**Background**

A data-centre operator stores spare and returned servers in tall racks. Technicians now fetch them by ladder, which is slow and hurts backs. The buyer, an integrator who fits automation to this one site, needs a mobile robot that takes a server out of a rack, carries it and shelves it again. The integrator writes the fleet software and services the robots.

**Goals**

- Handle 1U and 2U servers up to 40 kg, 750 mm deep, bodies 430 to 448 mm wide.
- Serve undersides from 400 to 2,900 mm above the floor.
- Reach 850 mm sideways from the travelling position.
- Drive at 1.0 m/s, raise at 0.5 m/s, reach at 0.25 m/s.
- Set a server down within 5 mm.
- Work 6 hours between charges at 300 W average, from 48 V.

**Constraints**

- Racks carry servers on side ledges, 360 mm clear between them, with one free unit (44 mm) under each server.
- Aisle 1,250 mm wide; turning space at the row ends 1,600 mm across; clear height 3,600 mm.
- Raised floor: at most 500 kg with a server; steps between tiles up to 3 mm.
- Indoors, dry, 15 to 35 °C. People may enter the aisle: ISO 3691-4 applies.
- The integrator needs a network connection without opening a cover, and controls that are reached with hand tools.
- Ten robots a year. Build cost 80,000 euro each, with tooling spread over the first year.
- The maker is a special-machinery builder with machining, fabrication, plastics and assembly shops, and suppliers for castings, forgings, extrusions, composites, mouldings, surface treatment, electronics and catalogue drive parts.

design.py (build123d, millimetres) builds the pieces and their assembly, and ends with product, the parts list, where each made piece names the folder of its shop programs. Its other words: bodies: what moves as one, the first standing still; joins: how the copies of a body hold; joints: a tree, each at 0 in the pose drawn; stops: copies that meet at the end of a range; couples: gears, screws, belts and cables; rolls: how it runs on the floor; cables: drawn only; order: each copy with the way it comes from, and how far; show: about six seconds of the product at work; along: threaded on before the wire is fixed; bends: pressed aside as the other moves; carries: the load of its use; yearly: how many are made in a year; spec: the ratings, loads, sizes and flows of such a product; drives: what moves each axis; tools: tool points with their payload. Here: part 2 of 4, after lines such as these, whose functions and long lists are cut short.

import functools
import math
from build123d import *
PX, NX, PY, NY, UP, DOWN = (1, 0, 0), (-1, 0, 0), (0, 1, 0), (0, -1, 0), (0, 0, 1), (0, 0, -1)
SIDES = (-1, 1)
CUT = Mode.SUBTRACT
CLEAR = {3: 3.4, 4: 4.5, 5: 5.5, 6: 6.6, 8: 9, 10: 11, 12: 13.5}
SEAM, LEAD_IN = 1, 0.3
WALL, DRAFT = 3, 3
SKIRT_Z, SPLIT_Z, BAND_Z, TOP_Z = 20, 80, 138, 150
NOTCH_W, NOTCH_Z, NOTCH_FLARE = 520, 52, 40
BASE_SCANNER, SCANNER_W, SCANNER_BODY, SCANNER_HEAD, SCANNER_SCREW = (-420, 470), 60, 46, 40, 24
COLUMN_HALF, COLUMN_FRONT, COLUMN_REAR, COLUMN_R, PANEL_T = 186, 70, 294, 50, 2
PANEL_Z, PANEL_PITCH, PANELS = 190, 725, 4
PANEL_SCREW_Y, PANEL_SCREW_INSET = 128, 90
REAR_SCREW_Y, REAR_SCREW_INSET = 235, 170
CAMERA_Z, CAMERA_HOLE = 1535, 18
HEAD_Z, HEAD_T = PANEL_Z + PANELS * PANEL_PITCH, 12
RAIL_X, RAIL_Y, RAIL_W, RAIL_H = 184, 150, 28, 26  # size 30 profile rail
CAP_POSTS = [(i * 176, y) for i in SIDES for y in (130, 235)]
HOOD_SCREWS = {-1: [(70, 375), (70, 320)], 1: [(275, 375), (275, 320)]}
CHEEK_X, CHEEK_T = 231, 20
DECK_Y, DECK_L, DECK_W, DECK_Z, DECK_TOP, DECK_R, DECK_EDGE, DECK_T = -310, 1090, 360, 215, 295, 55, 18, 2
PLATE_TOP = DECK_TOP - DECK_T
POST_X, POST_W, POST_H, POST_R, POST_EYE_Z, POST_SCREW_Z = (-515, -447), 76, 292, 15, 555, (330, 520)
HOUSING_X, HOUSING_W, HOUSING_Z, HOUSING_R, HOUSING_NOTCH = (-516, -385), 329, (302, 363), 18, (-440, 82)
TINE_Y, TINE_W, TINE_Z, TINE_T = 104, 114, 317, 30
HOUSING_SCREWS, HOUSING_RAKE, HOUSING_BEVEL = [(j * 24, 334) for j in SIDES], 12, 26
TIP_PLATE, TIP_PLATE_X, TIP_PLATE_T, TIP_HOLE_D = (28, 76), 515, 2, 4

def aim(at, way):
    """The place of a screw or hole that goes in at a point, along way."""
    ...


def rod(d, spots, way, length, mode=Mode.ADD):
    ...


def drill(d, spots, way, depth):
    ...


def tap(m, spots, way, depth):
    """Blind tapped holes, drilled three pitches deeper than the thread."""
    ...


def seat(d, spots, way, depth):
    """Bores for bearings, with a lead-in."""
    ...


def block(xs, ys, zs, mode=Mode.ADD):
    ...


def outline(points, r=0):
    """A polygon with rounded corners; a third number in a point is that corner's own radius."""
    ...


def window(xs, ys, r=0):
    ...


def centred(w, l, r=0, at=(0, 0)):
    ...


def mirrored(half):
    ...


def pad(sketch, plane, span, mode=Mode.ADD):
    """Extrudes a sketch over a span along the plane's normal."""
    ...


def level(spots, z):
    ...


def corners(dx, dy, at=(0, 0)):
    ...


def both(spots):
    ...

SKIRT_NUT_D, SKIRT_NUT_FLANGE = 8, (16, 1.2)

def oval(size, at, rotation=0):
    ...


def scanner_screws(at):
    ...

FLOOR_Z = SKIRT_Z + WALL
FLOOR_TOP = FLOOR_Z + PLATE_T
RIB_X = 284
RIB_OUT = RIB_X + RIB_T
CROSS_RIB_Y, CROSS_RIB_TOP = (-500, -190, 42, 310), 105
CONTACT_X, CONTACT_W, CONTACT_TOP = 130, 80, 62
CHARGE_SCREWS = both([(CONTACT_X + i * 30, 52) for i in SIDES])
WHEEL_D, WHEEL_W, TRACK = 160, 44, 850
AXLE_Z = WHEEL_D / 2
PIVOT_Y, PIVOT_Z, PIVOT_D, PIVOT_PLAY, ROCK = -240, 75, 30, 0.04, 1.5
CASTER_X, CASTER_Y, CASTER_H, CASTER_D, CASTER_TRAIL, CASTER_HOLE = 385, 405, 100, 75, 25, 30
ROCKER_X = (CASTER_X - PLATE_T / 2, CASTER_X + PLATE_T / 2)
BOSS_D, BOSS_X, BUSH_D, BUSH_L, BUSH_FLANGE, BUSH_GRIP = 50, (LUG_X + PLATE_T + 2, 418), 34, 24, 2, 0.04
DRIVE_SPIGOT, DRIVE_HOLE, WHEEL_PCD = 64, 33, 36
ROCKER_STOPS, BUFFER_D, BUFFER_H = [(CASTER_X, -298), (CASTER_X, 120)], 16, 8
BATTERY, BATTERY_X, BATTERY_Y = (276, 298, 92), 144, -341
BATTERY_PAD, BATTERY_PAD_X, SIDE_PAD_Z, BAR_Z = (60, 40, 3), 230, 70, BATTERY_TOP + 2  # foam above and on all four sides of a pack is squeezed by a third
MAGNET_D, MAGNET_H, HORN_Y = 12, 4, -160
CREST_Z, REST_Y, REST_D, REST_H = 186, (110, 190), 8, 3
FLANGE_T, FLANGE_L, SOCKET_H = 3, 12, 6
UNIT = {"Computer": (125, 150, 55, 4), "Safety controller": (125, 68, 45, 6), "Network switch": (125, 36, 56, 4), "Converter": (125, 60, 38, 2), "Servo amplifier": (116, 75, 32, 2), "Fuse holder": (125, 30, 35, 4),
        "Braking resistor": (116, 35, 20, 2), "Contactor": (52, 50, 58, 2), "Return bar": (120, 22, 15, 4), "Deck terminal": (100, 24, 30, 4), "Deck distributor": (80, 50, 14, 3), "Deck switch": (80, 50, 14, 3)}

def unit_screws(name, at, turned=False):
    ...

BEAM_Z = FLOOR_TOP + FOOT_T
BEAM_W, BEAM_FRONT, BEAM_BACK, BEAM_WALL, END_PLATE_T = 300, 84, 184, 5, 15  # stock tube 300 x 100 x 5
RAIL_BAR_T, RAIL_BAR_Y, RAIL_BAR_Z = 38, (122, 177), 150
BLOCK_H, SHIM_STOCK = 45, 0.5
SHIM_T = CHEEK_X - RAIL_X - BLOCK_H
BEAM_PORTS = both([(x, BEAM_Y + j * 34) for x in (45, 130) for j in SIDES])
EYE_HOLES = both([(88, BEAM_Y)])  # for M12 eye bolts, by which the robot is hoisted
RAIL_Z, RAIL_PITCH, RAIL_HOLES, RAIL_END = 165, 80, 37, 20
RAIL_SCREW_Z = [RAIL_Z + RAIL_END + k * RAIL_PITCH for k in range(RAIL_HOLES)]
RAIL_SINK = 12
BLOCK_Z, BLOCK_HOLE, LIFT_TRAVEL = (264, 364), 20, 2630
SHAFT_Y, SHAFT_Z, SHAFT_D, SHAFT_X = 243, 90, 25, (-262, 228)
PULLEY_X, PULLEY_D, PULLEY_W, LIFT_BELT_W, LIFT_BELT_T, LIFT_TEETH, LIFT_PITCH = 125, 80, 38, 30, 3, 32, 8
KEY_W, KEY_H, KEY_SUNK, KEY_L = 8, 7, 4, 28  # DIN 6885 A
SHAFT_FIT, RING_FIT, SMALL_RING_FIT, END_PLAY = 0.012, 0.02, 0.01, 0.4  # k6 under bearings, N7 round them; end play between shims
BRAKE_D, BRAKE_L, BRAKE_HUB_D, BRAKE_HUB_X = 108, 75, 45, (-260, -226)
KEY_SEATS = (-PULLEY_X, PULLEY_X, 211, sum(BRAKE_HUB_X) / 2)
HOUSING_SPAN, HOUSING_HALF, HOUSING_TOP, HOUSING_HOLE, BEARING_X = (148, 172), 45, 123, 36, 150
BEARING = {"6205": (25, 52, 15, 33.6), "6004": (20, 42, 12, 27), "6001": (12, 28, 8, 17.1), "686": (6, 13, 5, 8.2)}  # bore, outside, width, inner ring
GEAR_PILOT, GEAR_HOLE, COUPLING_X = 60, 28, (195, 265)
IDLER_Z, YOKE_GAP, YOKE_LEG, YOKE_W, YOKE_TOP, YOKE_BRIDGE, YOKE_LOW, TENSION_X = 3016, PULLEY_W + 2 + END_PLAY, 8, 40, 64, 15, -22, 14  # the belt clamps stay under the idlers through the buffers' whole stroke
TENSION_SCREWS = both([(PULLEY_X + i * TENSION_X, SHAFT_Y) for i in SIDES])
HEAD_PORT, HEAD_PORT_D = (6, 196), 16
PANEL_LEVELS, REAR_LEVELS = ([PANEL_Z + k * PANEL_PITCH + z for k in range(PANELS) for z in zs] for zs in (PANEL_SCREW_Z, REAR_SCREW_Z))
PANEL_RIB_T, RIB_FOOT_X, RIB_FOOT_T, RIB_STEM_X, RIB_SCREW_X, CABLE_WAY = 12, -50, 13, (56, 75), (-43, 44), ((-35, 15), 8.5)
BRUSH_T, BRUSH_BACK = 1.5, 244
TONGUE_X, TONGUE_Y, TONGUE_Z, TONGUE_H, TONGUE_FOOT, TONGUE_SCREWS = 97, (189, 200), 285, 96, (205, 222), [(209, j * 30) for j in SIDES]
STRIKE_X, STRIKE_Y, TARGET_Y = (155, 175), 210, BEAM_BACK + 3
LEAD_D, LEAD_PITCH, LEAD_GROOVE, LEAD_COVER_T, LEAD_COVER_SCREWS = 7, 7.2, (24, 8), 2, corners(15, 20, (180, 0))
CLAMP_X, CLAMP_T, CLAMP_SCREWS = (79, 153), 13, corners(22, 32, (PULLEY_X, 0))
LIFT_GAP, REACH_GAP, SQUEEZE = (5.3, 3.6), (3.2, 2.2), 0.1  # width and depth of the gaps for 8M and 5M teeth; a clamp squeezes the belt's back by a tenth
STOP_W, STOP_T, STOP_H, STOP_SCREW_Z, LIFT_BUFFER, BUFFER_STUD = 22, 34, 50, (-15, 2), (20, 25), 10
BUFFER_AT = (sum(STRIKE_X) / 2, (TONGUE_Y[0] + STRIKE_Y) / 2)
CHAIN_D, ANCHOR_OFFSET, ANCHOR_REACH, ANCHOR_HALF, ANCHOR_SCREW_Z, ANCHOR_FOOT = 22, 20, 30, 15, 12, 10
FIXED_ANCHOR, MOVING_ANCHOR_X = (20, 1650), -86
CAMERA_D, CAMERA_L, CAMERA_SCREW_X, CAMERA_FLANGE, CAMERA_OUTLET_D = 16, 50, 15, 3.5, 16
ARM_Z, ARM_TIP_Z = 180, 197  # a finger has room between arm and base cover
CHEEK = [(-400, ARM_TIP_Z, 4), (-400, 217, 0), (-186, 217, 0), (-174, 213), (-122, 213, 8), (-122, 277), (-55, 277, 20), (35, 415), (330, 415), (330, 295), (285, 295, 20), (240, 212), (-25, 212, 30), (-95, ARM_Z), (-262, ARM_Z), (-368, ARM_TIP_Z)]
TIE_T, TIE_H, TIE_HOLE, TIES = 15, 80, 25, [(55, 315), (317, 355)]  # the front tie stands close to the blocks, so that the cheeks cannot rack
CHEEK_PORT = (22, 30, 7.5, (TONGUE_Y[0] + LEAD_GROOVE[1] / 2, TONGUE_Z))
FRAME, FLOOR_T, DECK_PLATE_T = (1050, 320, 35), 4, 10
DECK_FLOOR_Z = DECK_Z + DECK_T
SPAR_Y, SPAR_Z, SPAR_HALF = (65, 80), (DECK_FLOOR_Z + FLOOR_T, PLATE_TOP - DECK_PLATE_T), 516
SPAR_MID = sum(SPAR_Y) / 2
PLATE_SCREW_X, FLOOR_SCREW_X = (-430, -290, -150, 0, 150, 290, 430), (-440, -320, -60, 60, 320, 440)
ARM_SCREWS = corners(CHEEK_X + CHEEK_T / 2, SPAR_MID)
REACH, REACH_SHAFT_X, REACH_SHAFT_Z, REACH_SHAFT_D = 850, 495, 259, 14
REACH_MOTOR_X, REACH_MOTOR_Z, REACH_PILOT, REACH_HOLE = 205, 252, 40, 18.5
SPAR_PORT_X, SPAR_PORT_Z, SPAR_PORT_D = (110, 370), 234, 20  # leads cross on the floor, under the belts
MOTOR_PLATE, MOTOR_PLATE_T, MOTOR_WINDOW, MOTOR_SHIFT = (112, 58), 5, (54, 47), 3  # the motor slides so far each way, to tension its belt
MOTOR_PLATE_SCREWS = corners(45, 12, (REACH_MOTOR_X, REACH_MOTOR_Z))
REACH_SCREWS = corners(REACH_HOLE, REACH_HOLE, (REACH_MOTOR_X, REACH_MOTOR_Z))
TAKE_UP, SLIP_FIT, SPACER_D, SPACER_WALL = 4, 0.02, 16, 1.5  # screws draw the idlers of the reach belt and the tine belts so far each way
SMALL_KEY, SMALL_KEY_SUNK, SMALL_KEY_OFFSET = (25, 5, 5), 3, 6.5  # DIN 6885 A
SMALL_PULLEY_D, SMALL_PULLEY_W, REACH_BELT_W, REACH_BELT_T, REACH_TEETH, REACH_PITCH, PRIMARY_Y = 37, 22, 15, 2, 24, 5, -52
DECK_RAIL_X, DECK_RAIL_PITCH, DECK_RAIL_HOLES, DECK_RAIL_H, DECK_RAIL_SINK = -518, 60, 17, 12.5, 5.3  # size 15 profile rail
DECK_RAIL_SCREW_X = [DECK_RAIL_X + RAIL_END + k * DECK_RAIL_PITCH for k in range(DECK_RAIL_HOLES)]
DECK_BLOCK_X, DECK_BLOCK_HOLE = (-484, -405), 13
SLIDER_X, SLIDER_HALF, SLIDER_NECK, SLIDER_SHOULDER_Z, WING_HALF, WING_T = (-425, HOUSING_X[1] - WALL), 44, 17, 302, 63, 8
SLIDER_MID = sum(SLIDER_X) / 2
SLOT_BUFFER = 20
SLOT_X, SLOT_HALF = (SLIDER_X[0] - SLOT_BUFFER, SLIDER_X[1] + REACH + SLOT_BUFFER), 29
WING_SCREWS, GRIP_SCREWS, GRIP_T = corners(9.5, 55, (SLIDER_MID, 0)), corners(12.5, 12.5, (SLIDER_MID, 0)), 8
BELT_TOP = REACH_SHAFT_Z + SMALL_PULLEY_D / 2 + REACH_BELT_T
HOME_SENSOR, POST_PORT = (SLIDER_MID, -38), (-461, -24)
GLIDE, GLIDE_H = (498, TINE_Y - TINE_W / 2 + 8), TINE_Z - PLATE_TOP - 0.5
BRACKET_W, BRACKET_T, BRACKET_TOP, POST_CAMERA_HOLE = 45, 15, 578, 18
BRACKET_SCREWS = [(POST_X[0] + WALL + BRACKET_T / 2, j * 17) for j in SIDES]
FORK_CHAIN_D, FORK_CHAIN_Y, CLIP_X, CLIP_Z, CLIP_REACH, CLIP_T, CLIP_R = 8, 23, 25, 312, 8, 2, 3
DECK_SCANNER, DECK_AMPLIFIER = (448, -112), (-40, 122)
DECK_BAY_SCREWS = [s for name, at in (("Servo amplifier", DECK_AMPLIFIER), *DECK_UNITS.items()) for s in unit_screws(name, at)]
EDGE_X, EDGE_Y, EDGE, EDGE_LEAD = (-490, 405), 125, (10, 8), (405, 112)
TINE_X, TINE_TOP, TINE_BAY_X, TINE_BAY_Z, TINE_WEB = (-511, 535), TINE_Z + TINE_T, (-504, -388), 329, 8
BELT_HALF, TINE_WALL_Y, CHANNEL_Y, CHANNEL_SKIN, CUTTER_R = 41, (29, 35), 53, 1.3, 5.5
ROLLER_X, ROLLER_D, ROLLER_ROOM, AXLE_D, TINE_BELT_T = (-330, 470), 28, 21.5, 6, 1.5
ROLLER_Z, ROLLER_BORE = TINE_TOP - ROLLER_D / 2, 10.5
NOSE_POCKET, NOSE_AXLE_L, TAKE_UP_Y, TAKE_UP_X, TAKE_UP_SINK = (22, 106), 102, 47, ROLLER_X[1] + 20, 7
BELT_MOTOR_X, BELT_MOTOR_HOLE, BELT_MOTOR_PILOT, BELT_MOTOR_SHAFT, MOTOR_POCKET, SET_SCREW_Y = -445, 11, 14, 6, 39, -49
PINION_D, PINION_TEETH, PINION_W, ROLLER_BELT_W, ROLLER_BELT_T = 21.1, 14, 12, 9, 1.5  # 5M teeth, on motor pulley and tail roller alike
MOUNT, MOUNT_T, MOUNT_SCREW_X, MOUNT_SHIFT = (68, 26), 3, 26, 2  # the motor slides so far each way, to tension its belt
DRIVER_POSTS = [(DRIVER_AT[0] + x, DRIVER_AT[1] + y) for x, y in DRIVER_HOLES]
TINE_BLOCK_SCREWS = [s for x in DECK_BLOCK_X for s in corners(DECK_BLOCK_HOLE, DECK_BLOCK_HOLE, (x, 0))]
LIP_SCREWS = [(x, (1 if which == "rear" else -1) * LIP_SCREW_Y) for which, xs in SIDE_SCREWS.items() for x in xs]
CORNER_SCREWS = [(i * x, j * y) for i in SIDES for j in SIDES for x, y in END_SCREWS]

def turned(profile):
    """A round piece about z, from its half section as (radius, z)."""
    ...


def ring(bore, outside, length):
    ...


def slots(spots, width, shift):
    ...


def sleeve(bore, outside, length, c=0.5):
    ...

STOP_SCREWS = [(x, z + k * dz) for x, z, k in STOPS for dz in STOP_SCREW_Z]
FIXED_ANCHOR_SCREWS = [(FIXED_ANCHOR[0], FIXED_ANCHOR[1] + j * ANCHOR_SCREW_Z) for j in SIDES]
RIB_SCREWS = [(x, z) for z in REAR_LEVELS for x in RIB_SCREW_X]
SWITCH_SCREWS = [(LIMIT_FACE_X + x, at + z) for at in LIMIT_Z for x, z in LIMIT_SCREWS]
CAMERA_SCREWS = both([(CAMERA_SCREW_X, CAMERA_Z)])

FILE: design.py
def make_column_beam():
    """Nothing lies inside it: the leads run up its back, and the camera's tail passes straight through."""
    zs = (BEAM_Z + END_PLATE_T, HEAD_Z - END_PLATE_T)
    with BuildPart() as p:
        block((-BEAM_W / 2, BEAM_W / 2), (BEAM_FRONT, BEAM_BACK), zs)
        block((BEAM_WALL - BEAM_W / 2, BEAM_W / 2 - BEAM_WALL), (BEAM_FRONT + BEAM_WALL, BEAM_BACK - BEAM_WALL), zs, CUT)
        for d, spots in ((5, RIB_SCREWS), (4, FIXED_ANCHOR_SCREWS), (3, SWITCH_SCREWS), (CAMERA_OUTLET_D, [(0, CAMERA_Z)])):
            drill(d, [(x, BEAM_BACK, z) for x, z in spots], NY, BEAM_WALL)
        for d, spots in ((3, CAMERA_SCREWS), (CAMERA_D + 0.5, [(0, CAMERA_Z)])):
            drill(d, [(x, BEAM_FRONT, z) for x, z in spots], PY, BEAM_WALL)
    return p.part


def make_beam_end_plate():
    with BuildPart() as p:
        block((-BEAM_W / 2, BEAM_W / 2), (BEAM_FRONT, BEAM_BACK), (0, END_PLATE_T))
        drill(10, level(BEAM_PORTS, 0), UP, END_PLATE_T)
        drill(12, level(EYE_HOLES, 0), UP, END_PLATE_T)
    return p.part


SHOULDER_Y = RAIL_Y + RAIL_W / 2


def make_rail_bar_right():
    """Welded to the beam's flank; seat and shoulder of both bars are then milled in line, and tapped."""
    zs = (RAIL_BAR_Z, HEAD_Z)
    with BuildPart() as p:
        block((BEAM_W / 2, BEAM_W / 2 + RAIL_BAR_T), RAIL_BAR_Y, zs)
        block((RAIL_X, BEAM_W), (RAIL_BAR_Y[0], SHOULDER_Y), zs, CUT)
        tap(8, [(RAIL_X, RAIL_Y, z) for z in RAIL_SCREW_Z], NX, 18)
        tap(3, [(RAIL_X, PANEL_SCREW_Y, z) for z in PANEL_LEVELS], NX, 8)
        tap(6, [(x, RAIL_BAR_Y[1], z) for x, z in STOP_SCREWS if x > 0], NY, 13)
    return p.part


def make_rail_bar_left():
    return mirror(make_rail_bar_right(), Plane.YZ)


def make_head_plate():
    with BuildPart() as p:
        pad(window((-COLUMN_HALF, COLUMN_HALF), (COLUMN_FRONT, COLUMN_REAR), COLUMN_R), Plane.XY, (0, HEAD_T))
        for d, spots in ((CLEAR[10], BEAM_PORTS), (CLEAR[8], TENSION_SCREWS), (5, CAP_POSTS), (CLEAR[12], EYE_HOLES), (HEAD_PORT_D, [HEAD_PORT])):
            drill(d, level(spots, 0), UP, HEAD_T)
    return p.part


def make_bearing_housing():
    (x0, x1), (_, outside, width, _) = HOUSING_SPAN, BEARING["6205"]
    with BuildPart() as p:
        block(HOUSING_SPAN, (-HOUSING_HALF, HOUSING_HALF), (FLOOR_TOP, HOUSING_TOP))
        seat(outside - RING_FIT, [(x0, 0, SHAFT_Z)], PX, BEARING_X + width - x0)
        drill(outside - 8, [(x0, 0, SHAFT_Z)], PX, x1 - x0)
        drill(CLEAR[8], [((x0 + x1) / 2, j * HOUSING_HOLE, FLOOR_TOP) for j in SIDES], UP, HOUSING_TOP)
    return p.part


def make_lift_shaft():
    with BuildPart() as p:
        rod(SHAFT_D + SHAFT_FIT, [(SHAFT_X[0], 0, 0)], PX, SHAFT_X[1] - SHAFT_X[0])
        chamfer(p.edges().filter_by(GeomType.CIRCLE), LEAD_IN)
        with BuildSketch(Plane.XY.offset(SHAFT_D / 2 - KEY_SUNK)):
            with Locations(*[(x, 0) for x in KEY_SEATS]):
                SlotOverall(KEY_L, KEY_W)
        extrude(amount=KEY_H, mode=CUT)
    return p.part


YOKE_HALF = YOKE_GAP / 2 + YOKE_LEG


def make_idler_yoke():
    x, gap, under = YOKE_HALF, YOKE_GAP / 2, YOKE_TOP - YOKE_BRIDGE
    with BuildPart() as p:
        pad(outline(mirrored([(gap, under, 7.5), (gap, YOKE_LOW), (x, YOKE_LOW), (x, YOKE_TOP)])), Plane.XZ, (-YOKE_W / 2, YOKE_W / 2))
        drill(BEARING["6004"][0], [(-x, 0, 0)], PX, 2 * x)
        drill(8, [(i * TENSION_X, 0, YOKE_TOP) for i in SIDES], DOWN, YOKE_BRIDGE + 6)
        drill(4, [(x - YOKE_LEG / 2, 0, YOKE_LOW)], UP, -YOKE_LOW)
    return p.part


IDLER_AXLE_SECTION = sleeve(0, BEARING["6004"][0] - SLIP_FIT, 2 * YOKE_HALF, 1)


def make_idler_axle():
    return turned(IDLER_AXLE_SECTION)


def make_panel_rib():
    """Stands on the beam's back, over the fixed leads, and reaches through both belts to the legs of a rear panel."""
    (s0, s1), ((w0, w1), way), y, foot = RIB_STEM_X, CABLE_WAY, BEAM_BACK, BEAM_BACK + RIB_FOOT_T
    tip, back, front = COLUMN_HALF - PANEL_T - BRUSH_T, COLUMN_REAR - PANEL_T - 0.5, 264
    arm = [(104, 236), (tip, REAR_SCREW_Y - 9, 2), (tip, BRUSH_BACK, 2), (160, 274), (102, 274), (94, back)]
    stem = [(-84, front), (s0, front), (s0, foot), (RIB_FOOT_X, foot, 2), (RIB_FOOT_X, y, 0), (w0, y, 0), (w0, y + way, 3), (w1, y + way, 3), (w1, y, 0), (s1, y, 0), (s1, 236)]
    with BuildPart() as p:
        pad(outline(mirrored(arm) + stem, 6), Plane.XY, (-PANEL_RIB_T / 2, PANEL_RIB_T / 2))
        drill(CLEAR[5], [(x, y, 0) for x in RIB_SCREW_X], PY, RIB_FOOT_T)
        drill(7, [(x, front, 0) for x in RIB_SCREW_X], PY, back - front)  # for the driver
        for i in SIDES:
            tap(4, [(i * tip, REAR_SCREW_Y, 0)], (-i, 0, 0), 10)
    return p.part


def make_stop_block():
    y = RAIL_BAR_Y[1]
    with BuildPart() as p:
        block((-STOP_W / 2, STOP_W / 2), (y, y + STOP_T), (-STOP_H / 2, STOP_H / 2))
        drill(CLEAR[6], [(0, y, z) for z in STOP_SCREW_Z], PY, STOP_T)
        tap(6, [(0, BUFFER_AT[1], STOP_H / 2)], DOWN, BUFFER_STUD + 2)
    return p.part


def make_chain_anchor():
    x0, x1, y = ANCHOR_OFFSET - ANCHOR_HALF, ANCHOR_OFFSET + ANCHOR_HALF, ANCHOR_REACH + ANCHOR_HALF
    with BuildPart() as p:
        pad(outline([(-6, 0), (x1, 0), (x1, y, 14), (x0, y, 14), (x0, ANCHOR_FOOT), (-6, ANCHOR_FOOT)]), Plane.XY, (-20, 20))
        drill(CHAIN_D + 0.5, [(ANCHOR_OFFSET, ANCHOR_REACH, -20)], UP, 40)
        drill(CLEAR[4], [(0, 0, j * ANCHOR_SCREW_Z) for j in SIDES], PY, ANCHOR_FOOT)
    return p.part


# ---------------------------------------------------------------- carriage
BLOCK_SCREWS = [s for z in BLOCK_Z for s in corners(BLOCK_HOLE, BLOCK_HOLE, (RAIL_Y, z))]
TIE_SCREWS = [(y, z + j * TIE_HOLE) for y, z in TIES for j in SIDES]
TONGUE_BOLTS = [(y, TONGUE_Z + z) for y, z in TONGUE_SCREWS]


def make_carriage_cheek():
    with BuildPart() as p:
        pad(outline(CHEEK, 12), Plane.YZ, (0, CHEEK_T))
        pad(centred(*CHEEK_PORT), Plane.YZ, (0, CHEEK_T), CUT)
        for d, spots in ((CLEAR[8], BLOCK_SCREWS + TIE_SCREWS + TONGUE_BOLTS), (4, HOOD_SCREWS[-1] + HOOD_SCREWS[1]), (12, [(REAR_SCREW_Y, REAR_LEVELS[0])])):
            drill(d, [(0, *s) for s in spots], PX, CHEEK_T)
        drill(CLEAR[8], [(CHEEK_T / 2, DECK_Y + j * SPAR_MID, ARM_Z) for j in SIDES], UP, DECK_FLOOR_Z - ARM_Z)
    return p.part


def make_carriage_tie():
    with BuildPart() as p:
        block((-CHEEK_X, CHEEK_X), (-TIE_T / 2, TIE_T / 2), (-TIE_H / 2, TIE_H / 2))
        for i in SIDES:
            tap(8, [(i * CHEEK_X, 0, j * TIE_HOLE) for j in SIDES], (-i, 0, 0), 18)
    return p.part


def make_block_shim(stock=0):
    """Ground to the gap that is measured between blocks and cheek."""
    with BuildPart() as p:
        pad(centred(60, BLOCK_Z[1] - BLOCK_Z[0] + 70, 4, (RAIL_Y, sum(BLOCK_Z) / 2)), Plane.YZ, (0, SHIM_T + stock))
        drill(CLEAR[8], [(0, *s) for s in BLOCK_SCREWS], PX, SHIM_T + stock)
    return p.part


def tongue(y0):
    """Reaches through the slot behind the rail and backs the belt; its front lies at y0."""
    y1, (foot_x, foot_y), (s0, s1) = TONGUE_Y[1], TONGUE_FOOT, STRIKE_X
    plan = [(TONGUE_X, y0), (CHEEK_X, y0), (CHEEK_X, foot_y), (foot_x, foot_y), (foot_x, y1), (s1, y1), (s1, STRIKE_Y), (s0, STRIKE_Y), (s0, y1), (TONGUE_X, y1)]
    with BuildPart() as p:
        pad(outline(plan), Plane.XY, (-TONGUE_H / 2, TONGUE_H / 2))
        drill(6, [(x, y0, z) for x, z in CLAMP_SCREWS], PY, y1 - y0)
        drill(8, [(CHEEK_X, y, z) for y, z in TONGUE_SCREWS], NX, CHEEK_X - foot_x)
    return p.part


def make_belt_tongue():
    """The left one; the deck's leads lie in its groove."""
    y, (groove, depth) = TONGUE_Y[0], LEAD_GROOVE
    blank = tongue(y)
    with BuildPart() as p:
        add(blank)
        block((TONGUE_X, CHEEK_X), (y, y + depth), (-groove / 2, groove / 2), CUT)
        tap(3, [(x, y, z) for x, z in LEAD_COVER_SCREWS], PY, 7)
    return p.part


def make_switch_tongue():
    """The right one; its unbroken end is the target of both limit switches."""
    return tongue(TARGET_Y)


def make_lead_cover():
    y = TONGUE_Y[0]
    with BuildPart() as p:
        pad(window((TONGUE_X + 4, TONGUE_FOOT[0]), (-26, 26), 4), Plane.XZ, (-y, LEAD_COVER_T - y))
        drill(CLEAR[3], [(x, y, z) for x, z in LEAD_COVER_SCREWS], NY, LEAD_COVER_T)
    return p.part


def tooth_gaps(count, pitch, width, belt, at):
    """A row of gaps for a belt that runs along the sketch's y."""
    with BuildSketch() as s:
        with Locations(at), GridLocations(0, pitch, 1, count):
            SlotOverall(belt + 1 + width, width)
    return s.sketch


LIFT_GROOVE_Y = TONGUE_Y[1] + LIFT_BELT_T * (1 - SQUEEZE)


def lift_clamp_blank():
    y, half = TONGUE_Y[1], LIFT_BELT_W / 2 + 0.5
    with BuildPart() as p:
        block(CLAMP_X, (y, y + CLAMP_T), (-TONGUE_H / 2, TONGUE_H / 2))
        block((PULLEY_X - half, PULLEY_X + half), (y, LIFT_GROOVE_Y), (-TONGUE_H, TONGUE_H), CUT)
        drill(CLEAR[6], [(x, y, z) for x, z in CLAMP_SCREWS], PY, CLAMP_T)
        drill(4, [(-MOVING_ANCHOR_X, y, j * ANCHOR_SCREW_Z) for j in SIDES], PY, CLAMP_T)
    return p.part


def lift_clamp_gaps():
    return tooth_gaps(TONGUE_H // LIFT_PITCH, LIFT_PITCH, LIFT_GAP[0], LIFT_BELT_W, (PULLEY_X, 0))


def make_lift_belt_clamp():
    """Each end of the belt lies in six tooth gaps."""
    blank = lift_clamp_blank()
    with BuildPart() as p:
        add(blank)
        pad(lift_clamp_gaps(), Plane.XZ, (-TONGUE_Y[1], -LIFT_GROOVE_Y - LIFT_GAP[1]), CUT)
    return p.part


# ---------------------------------------------------------------- deck
PLATE_SCREWS = [(x, j * SPAR_MID) for x in PLATE_SCREW_X for j in SIDES]
FLOOR_SCREWS = [(x, j * SPAR_MID) for x in FLOOR_SCREW_X for j in SIDES]
DECK_RAIL_SCREWS = [(x, j * TINE_Y) for j in SIDES for x in DECK_RAIL_SCREW_X]
GLIDES = [(GLIDE[0], j * GLIDE[1]) for j in SIDES]
PLATE_SINK = 5.5


def make_deck_plate():
    z = SPAR_Z[1]
    with BuildPart() as p:
        pad(centred(*FRAME), Plane.XY, (z, PLATE_TOP))
        pad(window(SLOT_X, (-SLOT_HALF, SLOT_HALF), 8), Plane.XY, (z, PLATE_TOP), CUT)
        for d, spots in ((CLEAR[5], PLATE_SCREWS + BRACKET_SCREWS), (4, DECK_RAIL_SCREWS + GLIDES), (8, [HOME_SENSOR]), (11, [POST_PORT])):
            drill(d, level(spots, z), UP, DECK_PLATE_T)
        drill(10, level(PLATE_SCREWS, PLATE_TOP), DOWN, PLATE_SINK)
    return p.part


def make_deck_floor():
    z = DECK_FLOOR_Z
    with BuildPart() as p:
        pad(centred(*FRAME), Plane.XY, (z, z + FLOOR_T))
        tapped = LIP_SCREWS + CORNER_SCREWS + DECK_BAY_SCREWS + [(CLIP_X, FORK_CHAIN_Y - CLIP_REACH)]
        for d, spots in ((CLEAR[8], ARM_SCREWS + GRIP_SCREWS), (CLEAR[5], FLOOR_SCREWS), (4, tapped), (CLEAR[3], scanner_screws(DECK_SCANNER)), (44, [DECK_SCANNER]), (6, [EDGE_LEAD])):
            drill(d, level(spots, z), UP, FLOOR_T)  # a hex key reaches the belt clamp's screws through the floor
    return p.part


def deck_spar(j):
    """The front (-1) or rear (1) spar: a bearing seat at the nose, a slot for the idler's axle at the tail."""
    (bore, outside, width, _), y, mid, t, out = BEARING["6001"], j * SPAR_Y[0], j * SPAR_MID, SPAR_Y[1] - SPAR_Y[0], (0, j, 0)
    with BuildPart() as p:
        block((-SPAR_HALF, SPAR_HALF), (y, y + j * t), SPAR_Z)
        seat(outside - RING_FIT, [(REACH_SHAFT_X, y, REACH_SHAFT_Z)], out, width)
        drill(outside - 6, [(REACH_SHAFT_X, y, REACH_SHAFT_Z)], out, t)
        pad(slots([(-REACH_SHAFT_X, REACH_SHAFT_Z)], bore + 0.2, TAKE_UP), Plane.XZ, (-y, -y - j * t), CUT)
        drill(CLEAR[5], [(-SPAR_HALF, mid, REACH_SHAFT_Z)], PX, SPAR_HALF - REACH_SHAFT_X)
        drill(SPAR_PORT_D, [(x, y, SPAR_PORT_Z) for x in SPAR_PORT_X], out, t)
        tap(5, [(x, mid, SPAR_Z[1]) for x in PLATE_SCREW_X], DOWN, 14)
        tap(5, [(x, mid, SPAR_Z[0]) for x in FLOOR_SCREW_X], UP, 11)
        tap(8, [(x, mid, SPAR_Z[0]) for x, _ in ARM_SCREWS[::2]], UP, 19)
    return p.part


def make_deck_spar_rear():
    return deck_spar(1)


def make_deck_spar_front():
    spar = deck_spar(-1)
    with BuildPart() as p:
        add(spar)
        pad(centred(*MOTOR_WINDOW, 6.5, (REACH_MOTOR_X, REACH_MOTOR_Z)), Plane.XZ, SPAR_Y, CUT)
        drill(5, [(x, -SPAR_Y[1], z) for x, z in MOTOR_PLATE_SCREWS], PY, SPAR_Y[1] - SPAR_Y[0])
    return p.part


MOTOR_FACE = -SPAR_Y[1] - MOTOR_PLATE_T


def make_motor_plate():
    span = (SPAR_Y[1], -MOTOR_FACE)
    with BuildPart() as p:
        pad(centred(*MOTOR_PLATE, 4, (REACH_MOTOR_X, REACH_MOTOR_Z)), Plane.XZ, span)
        drill(REACH_PILOT + 0.3, [(REACH_MOTOR_X, MOTOR_FACE, REACH_MOTOR_Z)], PY, MOTOR_PLATE_T)
        drill(CLEAR[5], [(x, MOTOR_FACE, z) for x, z in REACH_SCREWS], PY, MOTOR_PLATE_T)
        pad(slots(MOTOR_PLATE_SCREWS, CLEAR[5], MOTOR_SHIFT), Plane.XZ, span, CUT)
    return p.part


REACH_SHAFT_HALF = SPAR_Y[0] + BEARING["6001"][2]


def reach_shaft_profile():
    bore, _, width, _ = BEARING["6001"]
    r, big, length = (bore + SMALL_RING_FIT) / 2, REACH_SHAFT_D / 2, 2 * REACH_SHAFT_HALF
    return [(0, 0), (r - 0.5, 0), (r, 0.5), (r, width), (big - 0.3, width), (big, width + 0.3), (big, length - width - 0.3), (big - 0.3, length - width), (r, length - width), (r, length - 0.5), (r - 0.5, length), (0, length)]


def reach_keyways():
    with BuildSketch() as s:
        with Locations(*[(0, REACH_SHAFT_HALF + y + SMALL_KEY_OFFSET) for y in (PRIMARY_Y, 0)]):
            SlotOverall(*SMALL_KEY[:2], rotation=90)
    return s.sketch


def make_reach_shaft():
    with BuildPart() as p:
        revolve(Plane.XZ * outline(reach_shaft_profile()), Axis.Z)
        pad(reach_keyways(), Plane.YZ, (REACH_SHAFT_D / 2 - SMALL_KEY_SUNK, REACH_SHAFT_D), CUT)
    return p.part


def drawn_axle(d, length, m, screw_y):
    """A fixed axle along z, tapped across for the two screws that draw it."""
    with BuildPart() as p:
        revolve(Plane.XZ * outline(sleeve(0, d - SLIP_FIT, length, LEAD_IN)), Axis.Z)
        drill(m, [(-d, 0, length / 2 + j * screw_y) for j in SIDES], PX, 2 * d)
    return p.part


def make_tail_axle():
    return drawn_axle(BEARING["6001"][0], 2 * SPAR_Y[1], 5, SPAR_MID)


def make_tail_spacer():
    return ring(SPACER_D - 2 * SPACER_WALL, SPACER_D, SPAR_Y[0] - SMALL_PULLEY_W / 2 - 0.3)


def make_glide_pad():
    with BuildPart() as p:
        pad(centred(26, 14, 4), Plane.XY, (0, GLIDE_H))
        drill(CLEAR[4], [(0, 0, 0)], UP, GLIDE_H)
        drill(8, [(0, 0, GLIDE_H)], DOWN, 6.5)
    return p.part


def make_post_bracket():
    x = POST_X[0] + WALL
    with BuildPart() as p:
        block((x, x + BRACKET_T), (-BRACKET_W / 2, BRACKET_W / 2), (PLATE_TOP, BRACKET_TOP))
        tap(5, level(BRACKET_SCREWS, PLATE_TOP), UP, 13)
        drill(4, [(x, 0, h) for h in POST_SCREW_Z], PX, BRACKET_T)
        drill(3, [(x, 0, POST_EYE_Z + j * POST_CAMERA_HOLE) for j in SIDES], PX, BRACKET_T)
    return p.part


# ---------------------------------------------------------------- fork
def make_tine_rear():
    (x0, x1), y, zs, r = TINE_X, TINE_W / 2, (TINE_Z, TINE_TOP), CUTTER_R
    (w0, w1), tail, mouth = TINE_WALL_Y, ROLLER_X[0], HOUSING_X[1] - WALL
    bevel, channel_x = HOUSING_BEVEL - WALL, BELT_MOTOR_X - MOUNT[0] / 2 - MOUNT_SHIFT - r
    with BuildPart() as p:
        pad(outline([(x0, -y, 6), (x1, -y, 20), (x1, y, 20), (x0 + bevel, y), (x0, y - bevel)], 14), Plane.XY, zs)
        pad(window(TINE_BAY_X, (-BELT_HALF, w0), r), Plane.XY, (TINE_BAY_Z, TINE_TOP), CUT)
        pad(window((BELT_MOTOR_X - MOTOR_POCKET / 2, BELT_MOTOR_X + MOTOR_POCKET / 2), (-BELT_HALF, CHANNEL_Y), r), Plane.XY, zs, CUT)
        pad(window((channel_x, mouth), (w1, CHANNEL_Y), r), Plane.XY, zs, CUT)
        pad(window((channel_x, tail + ROLLER_ROOM), (BELT_HALF - 1, CHANNEL_Y), r), Plane.XY, (TINE_Z, TINE_TOP - CHANNEL_SKIN), CUT)
        for x in ROLLER_X:
            pad(window((x - ROLLER_ROOM, x + ROLLER_ROOM), (-BELT_HALF, BELT_HALF), r), Plane.XY, zs, CUT)
        block(ROLLER_X, (-BELT_HALF, BELT_HALF), (TINE_Z, TINE_TOP - TINE_WEB), CUT)
        drill(CLEAR[4], level(TINE_BLOCK_SCREWS, TINE_Z), UP, TINE_BAY_Z - TINE_Z)
        drill(3, level(DRIVER_POSTS, TINE_Z), UP, TINE_BAY_Z - TINE_Z)
        tap(5, [(x, s - TINE_Y, TINE_TOP) for x, s in WING_SCREWS if s > 0], DOWN, 11)
        drill(AXLE_D, [(tail, -y, ROLLER_Z)], PY, TINE_W)
        drill(4, [(tail, SET_SCREW_Y, TINE_Z)], UP, ROLLER_Z - TINE_Z)
        pad(centred(*NOSE_POCKET, r, (ROLLER_X[1], 0)), Plane.XY, (ROLLER_Z - AXLE_D / 2, TINE_TOP), CUT)
        tips = [(x1, j * TAKE_UP_Y, ROLLER_Z) for j in SIDES]  # screws from the tip tension and track the belt
        drill(CLEAR[3], tips, NX, x1 - ROLLER_X[1])
        drill(TAKE_UP_SINK, tips, NX, x1 - TAKE_UP_X)
        with Locations(*[aim((TAKE_UP_X, *tip[1:]), NX) for tip in tips]):
            Cone(0, TAKE_UP_SINK / 2, TAKE_UP_SINK / 2, align=(Align.CENTER, Align.CENTER, Align.MAX), mode=CUT)
        mount = [BELT_MOTOR_X + i * MOUNT_SCREW_X for i in SIDES]
        drill(4, [(x, w1, ROLLER_Z) for x in mount], NY, w1 - w0)
        drill(8, [(x, y, ROLLER_Z) for x in mount], NY, y - CHANNEL_Y)
        pad(centred(TIP_PLATE[0] + 0.4, TIP_PLATE[1] + 0.4, r, (TIP_PLATE_X, 0)), Plane.XY, (TINE_TOP - TIP_PLATE_T, TINE_TOP), CUT)
    return p.part


def make_tine_front():
    return mirror(make_tine_rear(), Plane.XZ)


def make_tip_plate():
    with BuildPart() as p:
        pad(centred(*TIP_PLATE, CUTTER_R), Plane.XY, (0, TIP_PLATE_T))
        drill(TIP_HOLE_D, [(0, 0, 0)], UP, TIP_PLATE_T)
    return p.part


def make_belt_motor_mount():
    with BuildPart() as p:
        pad(centred(*MOUNT, 3), Plane.XY, (0, MOUNT_T))
        drill(BELT_MOTOR_PILOT + 0.2, [(0, 0, 0)], UP, MOUNT_T)
        drill(CLEAR[3], both([(BELT_MOTOR_HOLE, 0, 0)]), UP, MOUNT_T)
        pad(slots(both([(MOUNT_SCREW_X, 0)]), CLEAR[4], MOUNT_SHIFT), Plane.XY, (0, MOUNT_T), CUT)
    return p.part


def make_slider():
    half = [(SLIDER_NECK, BELT_TOP, 0), (SLIDER_NECK, SLIDER_SHOULDER_Z, 7.5), (SLIDER_HALF, SLIDER_SHOULDER_Z), (SLIDER_HALF - 5, TINE_TOP, 7.5), (WING_HALF, TINE_TOP), (WING_HALF, TINE_TOP + WING_T)]
    with BuildPart() as p:
        pad(outline(mirrored(half)), Plane.YZ, SLIDER_X)
        drill(CLEAR[5], level(WING_SCREWS, TINE_TOP), UP, WING_T)
        tap(4, level(GRIP_SCREWS, BELT_TOP), UP, 10)
        tap(4, [(SLIDER_X[1], y, z) for y, z in HOUSING_SCREWS], NX, 9)
        tap(4, [(SLIDER_X[0], FORK_CHAIN_Y - CLIP_REACH, CLIP_Z)], PX, 6)
    return p.part


REACH_GROOVE_Z = BELT_TOP - REACH_BELT_T * (1 - SQUEEZE)


def reach_clamp_blank():
    half = REACH_BELT_W / 2 + 0.5
    with BuildPart() as p:
        block(SLIDER_X, (-SLIDER_NECK, SLIDER_NECK), (BELT_TOP - GRIP_T, BELT_TOP))
        block(SLIDER_X, (-half, half), (REACH_GROOVE_Z, BELT_TOP), CUT)
        drill(CLEAR[4], level(GRIP_SCREWS, BELT_TOP), DOWN, GRIP_T)
    return p.part


def reach_clamp_gaps():
    return Rot(0, 0, -90) * tooth_gaps((SLIDER_X[1] - SLIDER_X[0]) // REACH_PITCH, REACH_PITCH, REACH_GAP[0], REACH_BELT_W, (0, SLIDER_MID))


def make_reach_belt_clamp():
    blank = reach_clamp_blank()
    with BuildPart() as p:
        add(blank)
        pad(reach_clamp_gaps(), Plane.XY, (REACH_GROOVE_Z - REACH_GAP[1], BELT_TOP), CUT)
    return p.part

def roller_profile(pinion):
    """Half section from the inner end; a tail roller ends in a pinion of that length."""
    _, outside, width, _ = BEARING["686"]
    r, nest, bore = ROLLER_D / 2, (outside - SMALL_RING_FIT) / 2, ROLLER_BORE / 2
    body = 2 * (BELT_HALF - 1) + bool(pinion)
    end = body + pinion
    nose = [(PINION_D / 2, body), (PINION_D / 2, end - LEAD_IN), (PINION_D / 2 - LEAD_IN, end)] if pinion else []
    return [(r - 0.5, 0), (r, 0.5), (r, body - 0.5), (r - 0.5, body), *nose, (nest + LEAD_IN, end), (nest, end - LEAD_IN), (nest, end - width), (bore, end - width), (bore, width), (nest, width), (nest, LEAD_IN), (nest + LEAD_IN, 0)]


TAIL_ROLLER_L = BELT_HALF + CHANNEL_Y - 2 - END_PLAY
PINION_L = TAIL_ROLLER_L - 2 * BELT_HALF + 1


def pinion_gap():
    """One gap for a 5M tooth, on the x axis."""
    width, depth = REACH_GAP
    return oval((3 * width, width), (PINION_D / 2 - depth + 1.5 * width, 0))


def make_tail_roller():
    blank, gap = turned(roller_profile(PINION_L)), pinion_gap()
    with BuildPart() as p:
        add(blank)
        with BuildSketch(Plane.XY.offset(TAIL_ROLLER_L)):
            with PolarLocations(0, PINION_TEETH):
                add(gap)
        extrude(amount=-PINION_L, mode=CUT)
    return p.part


def make_nose_roller():
    return turned(roller_profile(0))


def make_roller_axle():
    return turned(sleeve(0, AXLE_D - SLIP_FIT, TINE_W, LEAD_IN))


def make_nose_axle():
    return drawn_axle(AXLE_D, NOSE_AXLE_L, 3, TAKE_UP_Y)


# ---------------------------------------------------------------- bought parts
HEADS = {"ISO4762": {3: (5.5, 3, 2.5), 4: (7, 4, 3), 5: (8.5, 5, 4), 6: (10, 6, 5), 8: (13, 8, 6), 10: (16, 10, 8)},
         "ISO7380": {3: (5.7, 1.65, 2), 4: (7.6, 2.2, 2.5), 5: (9.5, 2.75, 3), 8: (14, 4.4, 5)}, "ISO4026": {4: (4, 0, 2), 6: (6, 0, 3)}, "ISO4017": {8: (8, 5.3, 13)}, "ISO10642": {3: (6.72, 0, 2)}}  # diameter, height, key


def hexagon(across):
    return outline([(across / math.sqrt(3) * math.cos(k * math.pi / 3), across / math.sqrt(3) * math.sin(k * math.pi / 3)) for k in range(6)])


@functools.cache
def make_screw(standard, m, length):
    d, h, key = HEADS[standard][m]
    r, c = m / 2, min(0.12 * m, 0.6)
    head = {"ISO4762": [(r, 0), (d / 2, 0), (d / 2, 0.9 * h), (d / 2 - 0.1 * h, h)], "ISO7380": [(r, 0), (d / 2, 0), (d / 2, 0.15 * h), (0.4 * d, 0.65 * h), (0.27 * d, h)],
            "ISO10642": [(r, r - d / 2), (d / 2, 0)]}.get(standard, [(r, 0)])
    with BuildPart() as p:
        revolve(Plane.XZ * outline([(0, -length), (r - c, -length), (r, c - length), *head, (0, h)]), Axis.Z)
        if key > m:
            pad(hexagon(key), Plane.XY, (0, h))
        else:
            pad(hexagon(key), Plane.XY, (h - (0.55 * h or key / 2), h), CUT)
    return p.part


def make_inner_ring(size):
    bore, _, width, inner = BEARING[size]
    return ring(bore, inner, width)


def make_outer_ring(size):
    _, outside, width, inner = BEARING[size]
    return ring(inner + 0.1, outside, width)


NUT_H, THIN_NUT_H, WASHER = 6.8, 4, {4: (4.3, 9, 0.8), 5: (5.3, 10, 1)}
TOP_POST_H = TOP_Z - WALL - BAND_Z - WASHER[5][2]


def make_nut(height):
    with BuildPart() as p:
        pad(hexagon(13), Plane.XY, (0, height))
        drill(8, [(0, 0, 0)], UP, height)
    return p.part


def make_grommet(hole, wall):
    """In a wall that reaches from z = 0 down."""
    r = hole / 2
    return turned([(r - 2, 2), (r + 2.5, 2, 1), (r + 2.5, 0), (r, 0), (r, -wall), (r + 1, -wall), (r - 1, -wall - 2), (r - 2, -wall - 2)])


def make_standoff(m, across, length, stud):
    with BuildPart() as p:
        pad(hexagon(across), Plane.XY, (0, length))
        rod(m, [(0, 0, 0)], DOWN, stud)
        drill(m, [(0, 0, length)], DOWN, min(2.5 * m, length - 2))
    return p.part


def make_buffer():
    return turned([(0, 0), (0, -BUFFER_H), (6.7, -BUFFER_H), (BUFFER_D / 2, 0)])


def make_lift_buffer():
    (d, h), r = LIFT_BUFFER, 3
    return turned([(0, -BUFFER_STUD), (r, -BUFFER_STUD), (r, 0), (d / 2, 0), (d / 2, h, 2), (0, h)])


def make_skirt_nut():
    (d, t), r = SKIRT_NUT_FLANGE, SKIRT_NUT_D / 2
    return turned([(2.5, -t), (d / 2, -t), (d / 2, 0), (r, 0), (r, WALL), (2.5, WALL)])


def make_brush_strip():
    """Its back lies between ribs and rear panels, its bristles reach the rail bar."""
    with BuildPart() as p:
        block((0, BRUSH_T), (RAIL_BAR_Y[1] + 0.5, BRUSH_BACK), (PANEL_Z, HEAD_Z - SEAM))
        block((0, BRUSH_T), (0, TONGUE_Y[1] + 2), (TONGUE_Z - TONGUE_H / 2 - 2, TONGUE_Z + TONGUE_H / 2 + 2), CUT)  # where the tongue parts the bristles
        drill(CLEAR[4], [(0, REAR_SCREW_Y, z) for z in REAR_LEVELS], PX, BRUSH_T)
    return p.part


def make_safety_edge():
    """Along the front and both ends of the deck's underside."""
    (x0, x1), y, w, r = EDGE_X, EDGE_Y, EDGE[0] / 2, 15
    with BuildPart() as p:
        pad(outline([(x0 - w, y), (x0 - w, -y - w, r), (x1 + w, -y - w, r), (x1 + w, y), (x1 - w, y), (x1 - w, w - y, r - 2 * w), (x0 + w, w - y, r - 2 * w), (x0 + w, y)]), Plane.XY, (DECK_FLOOR_Z - EDGE[1], DECK_FLOOR_Z))
    return p.part


def make_cover_rest():
    return turned([(0, 0), (0, -REST_H), (3.35, -REST_H), (REST_D / 2, 0)])


def make_slot_buffer():
    with BuildPart() as p:
        block((0, SLOT_BUFFER), (-15, 15), (-4, 4))
    return p.part


def make_battery_pad():
    with BuildPart() as p:
        pad(centred(*BATTERY_PAD[:2]), Plane.XY, (-BATTERY_PAD[2], 0))
    return p.part


def make_cable_clip():
    with BuildPart() as p:
        block((-4, 4), (-CLIP_REACH - 5, 0), (0, CLIP_T))
        rod(2 * CLIP_R, [(-4, 0, CLIP_R)], PX, 8)
        drill(4, [(-4, 0, CLIP_R)], PX, 8)
        drill(CLEAR[4], [(0, -CLIP_REACH, 0)], UP, CLIP_T)
    return p.part


def make_magnet():
    return turned(sleeve(0, MAGNET_D, MAGNET_H, 0.15))


def make_bush():
    """Before it is pressed in; its bore then closes by its grip, and leaves 0.06 on the stub."""
    r, outer = PIVOT_D / 2 + 0.03, (BUSH_D + BUSH_GRIP) / 2
    return turned([(r, -BUSH_FLANGE), (21, -BUSH_FLANGE), (21, 0), (outer, 0), (outer, BUSH_L - 0.5), (outer - 0.5, BUSH_L), (r, BUSH_L)])


WHEEL_X = TRACK / 2 - WHEEL_W / 2
DRIVE_SCREWS = corners(DRIVE_HOLE, DRIVE_HOLE, (0, AXLE_Z))
WHEEL_SCREWS = [(WHEEL_PCD / 2 * math.cos(k * math.pi / 3), AXLE_Z + WHEEL_PCD / 2 * math.sin(k * math.pi / 3)) for k in range(6)]
WHEEL_WEB, DRIVE_TAIL = 10, 178


def make_wheel_drive_case():
    x = ROCKER_X[0]
    with BuildPart() as p:
        pad(centred(80, 80, 8, (0, AXLE_Z)), Plane.YZ, (x - 10, x))
        for d, x0, x1 in ((DRIVE_SPIGOT, x, x + 16), (72, 320, x), (70, 222, 320), (66, DRIVE_TAIL, 222)):
            rod(d, [(x0, 0, AXLE_Z)], PX, x1 - x0)
        rod(14, [(DRIVE_TAIL, j * 14, AXLE_Z) for j in SIDES], NX, 12)
        drill(46.1, [(x + 16, 0, AXLE_Z)], NX, 20)
        drill(6, [(x, *s) for s in DRIVE_SCREWS], NX, 10)
    return p.part


def make_wheel_drive_output():
    with BuildPart() as p:
        rod(46, [(ROCKER_X[0] - 3.9, 0, AXLE_Z)], PX, WHEEL_X - ROCKER_X[0] + 3.9)
        rod(20, [(WHEEL_X, 0, AXLE_Z)], PX, 6)
        drill(6, [(WHEEL_X, *s) for s in WHEEL_SCREWS], NX, 13)
    return p.part


def make_drive_wheel():
    r, x1 = WHEEL_D / 2, WHEEL_X + WHEEL_W
    with BuildPart() as p:
        section = outline([(WHEEL_X, 10), (WHEEL_X, r, 5), (x1, r, 5), (x1, r - 22), (WHEEL_X + WHEEL_WEB, r - 26, 5), (WHEEL_X + WHEEL_WEB, 10)])
        revolve(Plane.XZ.shift_origin((0, 0, AXLE_Z)) * section, Axis((0, 0, AXLE_Z), PX))
        drill(CLEAR[6], [(WHEEL_X, *s) for s in WHEEL_SCREWS], PX, WHEEL_WEB)
    return p.part


def make_caster_plate():
    with BuildPart() as p:
        pad(centred(80, 80, 8), Plane.XY, (CASTER_H - 8, CASTER_H))
        rod(56, [(0, 0, CASTER_H - 8)], DOWN, 8)
        drill(30.1, [(0, 0, CASTER_H - 16)], UP, 12)
        drill(8, level(corners(CASTER_HOLE, CASTER_HOLE), CASTER_H), DOWN, 8)
    return p.part


def make_caster_fork():
    z = CASTER_H - 16
    with BuildPart() as p:
        rod(30, [(0, 0, z)], UP, 12)
        rod(56, [(0, 0, z)], DOWN, 6)
        pad(outline([(-24, z - 6), (CASTER_TRAIL - 10, 22, 8), (CASTER_TRAIL + 16, 22, 8), (24, z - 6)]), Plane.YZ, (-6, 6))
        drill(12.1, [(-6, CASTER_TRAIL, CASTER_D / 2)], PX, 12)
    return p.part


def make_caster_wheels():
    r = CASTER_D / 2
    half = [(6.1, 6), (6.1, 12), (7, 12), (7, r, 3), (32, r, 3), (32, r - 12), (29, r - 14), (29, 0)]
    with BuildPart() as p:
        revolve(Plane.XZ * outline(mirrored(half)), Axis.X)
    return p.part


def make_battery():
    w, l, h = BATTERY
    with BuildPart() as p:
        pad(centred(w, l, 10), Plane.XY, (0, h))
        block((-45, 45), (l / 2 - 45, l / 2), (h - 30, h), CUT)
        block((-18, 18), (l / 2 - 45, l / 2 - 22), (h - 24, h - 6))
        block((-55, 55), (-l / 2 + 20, -l / 2 + 50), (h - 18, h), CUT)
    return p.part


def socket_x(name, k):
    l, _, _, count = UNIT[name]
    return (k - (count - 1) / 2) * l / count


def make_unit(name):
    """An electrical unit with two fixing flanges and a row of sockets on top."""
    l, w, h, count = UNIT[name]
    with BuildPart() as p:
        block((-l / 2 - FLANGE_L, l / 2 + FLANGE_L), (-min(w, 50) / 2, min(w, 50) / 2), (0, FLANGE_T))
        pad(centred(l, w, w / 2 - 1 if name == "Contactor" else 3), Plane.XY, (0, h))
        drill(CLEAR[4], level(unit_screws(name, (0, 0)), 0), UP, FLANGE_T)
        for k in range(count):
            block((socket_x(name, k) - 8, socket_x(name, k) + 8), (-11, 11), (h, h + SOCKET_H))
        if name == "Fuse holder":  # the isolator's handle
            block((-3, 3), (-13, 13), (h, h + 20))
        for k in range(int((w / 2 - 16) // 7) * (l > 100)):
            for j in SIDES:
                block((-l / 2, l / 2), (j * (16 + 7 * k), j * (20 + 7 * k)), (h - 8, h), CUT)
    return p.part


def make_charging_contact():
    y, x = CROSS_RIB_Y[0], CONTACT_W / 2
    with BuildPart() as p:
        block((-x, x), (y - 14, y), (FLOOR_Z + 2, CONTACT_TOP))
        block((5 - x, x - 5), (y - 18, y - 14), (FLOOR_Z + 4, NOTCH_Z - 8))
        drill(CLEAR[5], [(at - CONTACT_X, y, z) for at, z in CHARGE_SCREWS if at > 0], NY, 14)
    return p.part


def make_panel_fitting(head, height):
    """A 22 mm panel unit, face at z = 0, threaded M22 x 1."""
    return turned([(0, -38), (11, -38), (11, 0), (14.5, 0), (14.5, 2), (9, 2), (9, 4), (head / 2, 4), (head / 2, height, min(3, height - 4.5)), (0, height)])


def make_scanner(hung):
    with BuildPart() as p:
        pad(centred(SCANNER_W, SCANNER_W, 8), Plane.XY, (0, SCANNER_BODY))
        with Locations((0, 0, SCANNER_BODY)):
            Cone(21, 18, SCANNER_HEAD, align=(Align.CENTER, Align.CENTER, Align.MIN))
        drill(3, level(scanner_screws((0, 0)), SCANNER_BODY * hung), DOWN if hung else UP, 8)
    return p.part


def rail_section(w, h, gap=0):
    half = [(w / 2 + gap, -gap), (w / 2 + gap, 0.3 * h), (0.36 * w + gap, 0.45 * h), (0.36 * w + gap, 0.62 * h - gap), (w / 2 + gap, 0.76 * h - gap), (w / 2 + gap, h + gap)]
    return outline(mirrored(half))


def profile_rail(w, h, count, pitch, m, sink_d, sink):
    """Along x from 0, standing on z = 0."""
    spots = [(RAIL_END + k * pitch, 0, h) for k in range(count)]
    with BuildPart() as p:
        pad(rail_section(w, h), Plane.YZ, (0, (count - 1) * pitch + 2 * RAIL_END))
        drill(CLEAR[m], spots, DOWN, h)
        drill(sink_d, spots, DOWN, sink)
    return p.part


def rail_block(rail_w, rail_h, w, low, high, length, body, hole, m, depth):
    with BuildPart() as p:
        block((-body / 2, body / 2), (-w / 2, w / 2), (low, high))
        block((-length / 2, length / 2), (0.5 - w / 2, w / 2 - 0.5), (low, high - 1))
        pad(rail_section(rail_w, rail_h, 0.03), Plane.YZ, (-length, length), CUT)
        drill(m, level(corners(hole, hole), high), DOWN, depth)
    return p.part


def make_lift_rail():
    return profile_rail(RAIL_W, RAIL_H, RAIL_HOLES, RAIL_PITCH, 8, 14, RAIL_SINK)


def make_lift_block():
    return rail_block(RAIL_W, RAIL_H, 60, 6, BLOCK_H, 97, 70, BLOCK_HOLE, 8, 12)


def make_deck_rail():
    return profile_rail(15, DECK_RAIL_H, DECK_RAIL_HOLES, DECK_RAIL_PITCH, 4, 7.5, DECK_RAIL_SINK)


def make_deck_block():
    return rail_block(15, DECK_RAIL_H, 34, 4.5, TINE_Z - PLATE_TOP, 57, 40, DECK_BLOCK_HOLE, 4, 7.5)


def toothed(d, teeth, groove, span):
    """A timing pulley's rim about z."""
    rod(d, [(0, 0, span[0])], UP, span[1] - span[0])
    drill(groove, [(d / 2 * math.cos(a), d / 2 * math.sin(a), span[0]) for a in (2 * math.pi * (k + 0.5) / teeth for k in range(teeth))], UP, span[1] - span[0])


def flanged(d, teeth, groove, width, flange_d, t=2):
    toothed(d, teeth, groove, (t - width / 2, width / 2 - t))
    rod(flange_d, [(0, 0, -width / 2), (0, 0, width / 2 - t)], UP, t)


PULLEY_HUB = (14, 25)


def keyed_bore(z, length):
    drill(SHAFT_D + 0.03, [(0, 0, z)], UP, length)
    block((0, SHAFT_D / 2 - KEY_SUNK + KEY_H + 0.3), (-KEY_W / 2, KEY_W / 2), (z, z + length), CUT)


def make_lift_pulley():
    hub, r = PULLEY_HUB
    with BuildPart() as p:
        flanged(PULLEY_D, LIFT_TEETH, 5, PULLEY_W, 88)
        rod(2 * r, [(0, 0, -PULLEY_W / 2)], DOWN, hub)
        rod(33, [(0, 0, PULLEY_W / 2)], UP, BEARING_X - PULLEY_X - PULLEY_W / 2)
        keyed_bore(-40, 80)
        drill(6, [(0, 0, -PULLEY_W / 2 - hub / 2)], PX, r)
    return p.part


def idler(size, d, teeth, groove, span, flange_d):
    _, outside, width, _ = BEARING[size]
    with BuildPart() as p:
        flanged(d, teeth, groove, span, flange_d)
        drill(outside - 6, [(0, 0, -span / 2)], UP, span)
        drill(outside - RING_FIT, [(0, 0, -span / 2), (0, 0, span / 2 - width)], UP, width)
    return p.part


def make_idler_pulley():
    return idler("6004", PULLEY_D, LIFT_TEETH, 5, PULLEY_W, 88)


def make_tail_pulley():
    return idler("6001", SMALL_PULLEY_D, REACH_TEETH, 3, SMALL_PULLEY_W, 43)


def make_key(length, width, height):
    with BuildPart() as p:
        with BuildSketch():
            SlotOverall(length, width)
        extrude(amount=height)
    return p.part


COUPLING_L, COUPLING_D, GEAR_SHAFT_D = COUPLING_X[1] - COUPLING_X[0], 50, 22
COUPLING_SCREW_Z = (14, COUPLING_L - 14)


def make_coupling():
    with BuildPart() as p:
        rod(COUPLING_D, [(0, 0, 0), (0, 0, COUPLING_L - 28)], UP, 28)
        rod(COUPLING_D - 6, [(0, 0, 0)], UP, COUPLING_L)
        keyed_bore(0, SHAFT_X[1] - COUPLING_X[0] + 1)
        drill(GEAR_SHAFT_D, [(0, 0, 0)], UP, COUPLING_L)
        block((0, GEAR_SHAFT_D / 2 + 2.8), (-3, 3), (0, COUPLING_L), CUT)
        drill(6, [(0, 0, z) for z in COUPLING_SCREW_Z], PX, COUPLING_D)
    return p.part


GEAR_SCREWS = corners(GEAR_HOLE, GEAR_HOLE, (SHAFT_Y, SHAFT_Z))


def make_lift_motor_case():
    at = (SHAFT_Y, SHAFT_Z)
    with BuildPart() as p:
        for x0, x1, r in ((RIB_OUT, 312, 6), (362, 378, 6), (378, 498, 14)):
            pad(centred(80, 80, r, at), Plane.YZ, (x0, x1))
        for d, x0, x1 in ((GEAR_PILOT, RIB_X + 2, RIB_OUT), (78, 312, 362), (62, 498, 526)):
            rod(d, [(x0, *at)], PX, x1 - x0)
        block((440, 470), (SHAFT_Y - 54, SHAFT_Y - 40), (SHAFT_Z - 5, SHAFT_Z + 20))
        drill(30.1, [(RIB_X, *at)], PX, 28)
        drill(6, [(RIB_OUT, *s) for s in GEAR_SCREWS], PX, 15)
    return p.part


def make_lift_motor_output():
    with BuildPart() as p:
        rod(30, [(RIB_X + 27.9, SHAFT_Y, SHAFT_Z)], NX, 30)
        rod(GEAR_SHAFT_D, [(RIB_X, SHAFT_Y, SHAFT_Z)], NX, 50)
        block((RIB_X - 47, RIB_X - 20), (SHAFT_Y - 3, SHAFT_Y + 3), (SHAFT_Z, SHAFT_Z + GEAR_SHAFT_D / 2 + 2.5))
    return p.part


def make_shaft_brake_case():
    at = (SHAFT_Y, SHAFT_Z)
    with BuildPart() as p:
        rod(BRAKE_D, [(-RIB_X, *at)], PX, BRAKE_L)
        rod(GEAR_PILOT, [(-RIB_X, *at)], NX, 4)
        block((-RIB_X + 10, -RIB_X + 36), (SHAFT_Y - 11, SHAFT_Y + 11), (SHAFT_Z, SHAFT_Z + BRAKE_D / 2 + 4))
        drill(SHAFT_D + 8, [(BRAKE_L - RIB_X, *at)], NX, BRAKE_L - 15)
        drill(BRAKE_HUB_D + 0.1, [(BRAKE_HUB_X[0] - 0.5, *at)], PX, BRAKE_HUB_X[1] - BRAKE_HUB_X[0] + 1)
        drill(6, [(-RIB_X, *s) for s in GEAR_SCREWS], PX, 15)
    return p.part


def make_shaft_brake_hub():
    length = BRAKE_HUB_X[1] - BRAKE_HUB_X[0]
    with BuildPart() as p:
        rod(BRAKE_HUB_D, [(0, 0, 0)], UP, length)
        keyed_bore(0, length)
    return p.part


def make_belt(span, d0, d1, t, w):
    """A belt about z, round a wheel at the origin and one at x = span."""
    lean = math.asin((d0 - d1) / 2 / span)
    with BuildPart() as p:
        for extra, mode in ((t, Mode.ADD), (0, CUT)):
            r0, r1, s, c = d0 / 2 + extra, d1 / 2 + extra, math.sin(lean), math.cos(lean)
            with BuildSketch(Plane.XY.offset(-w / 2)):
                with BuildLine():
                    first = ThreePointArc((r0 * s, r0 * c), (-r0, 0), (r0 * s, -r0 * c))
                    second = ThreePointArc((span + r1 * s, -r1 * c), (span + r1, 0), (span + r1 * s, r1 * c))
                    Line(first @ 1, second @ 0)
                    Line(second @ 1, first @ 0)
                make_face()
            extrude(amount=w, mode=mode)
    return p.part
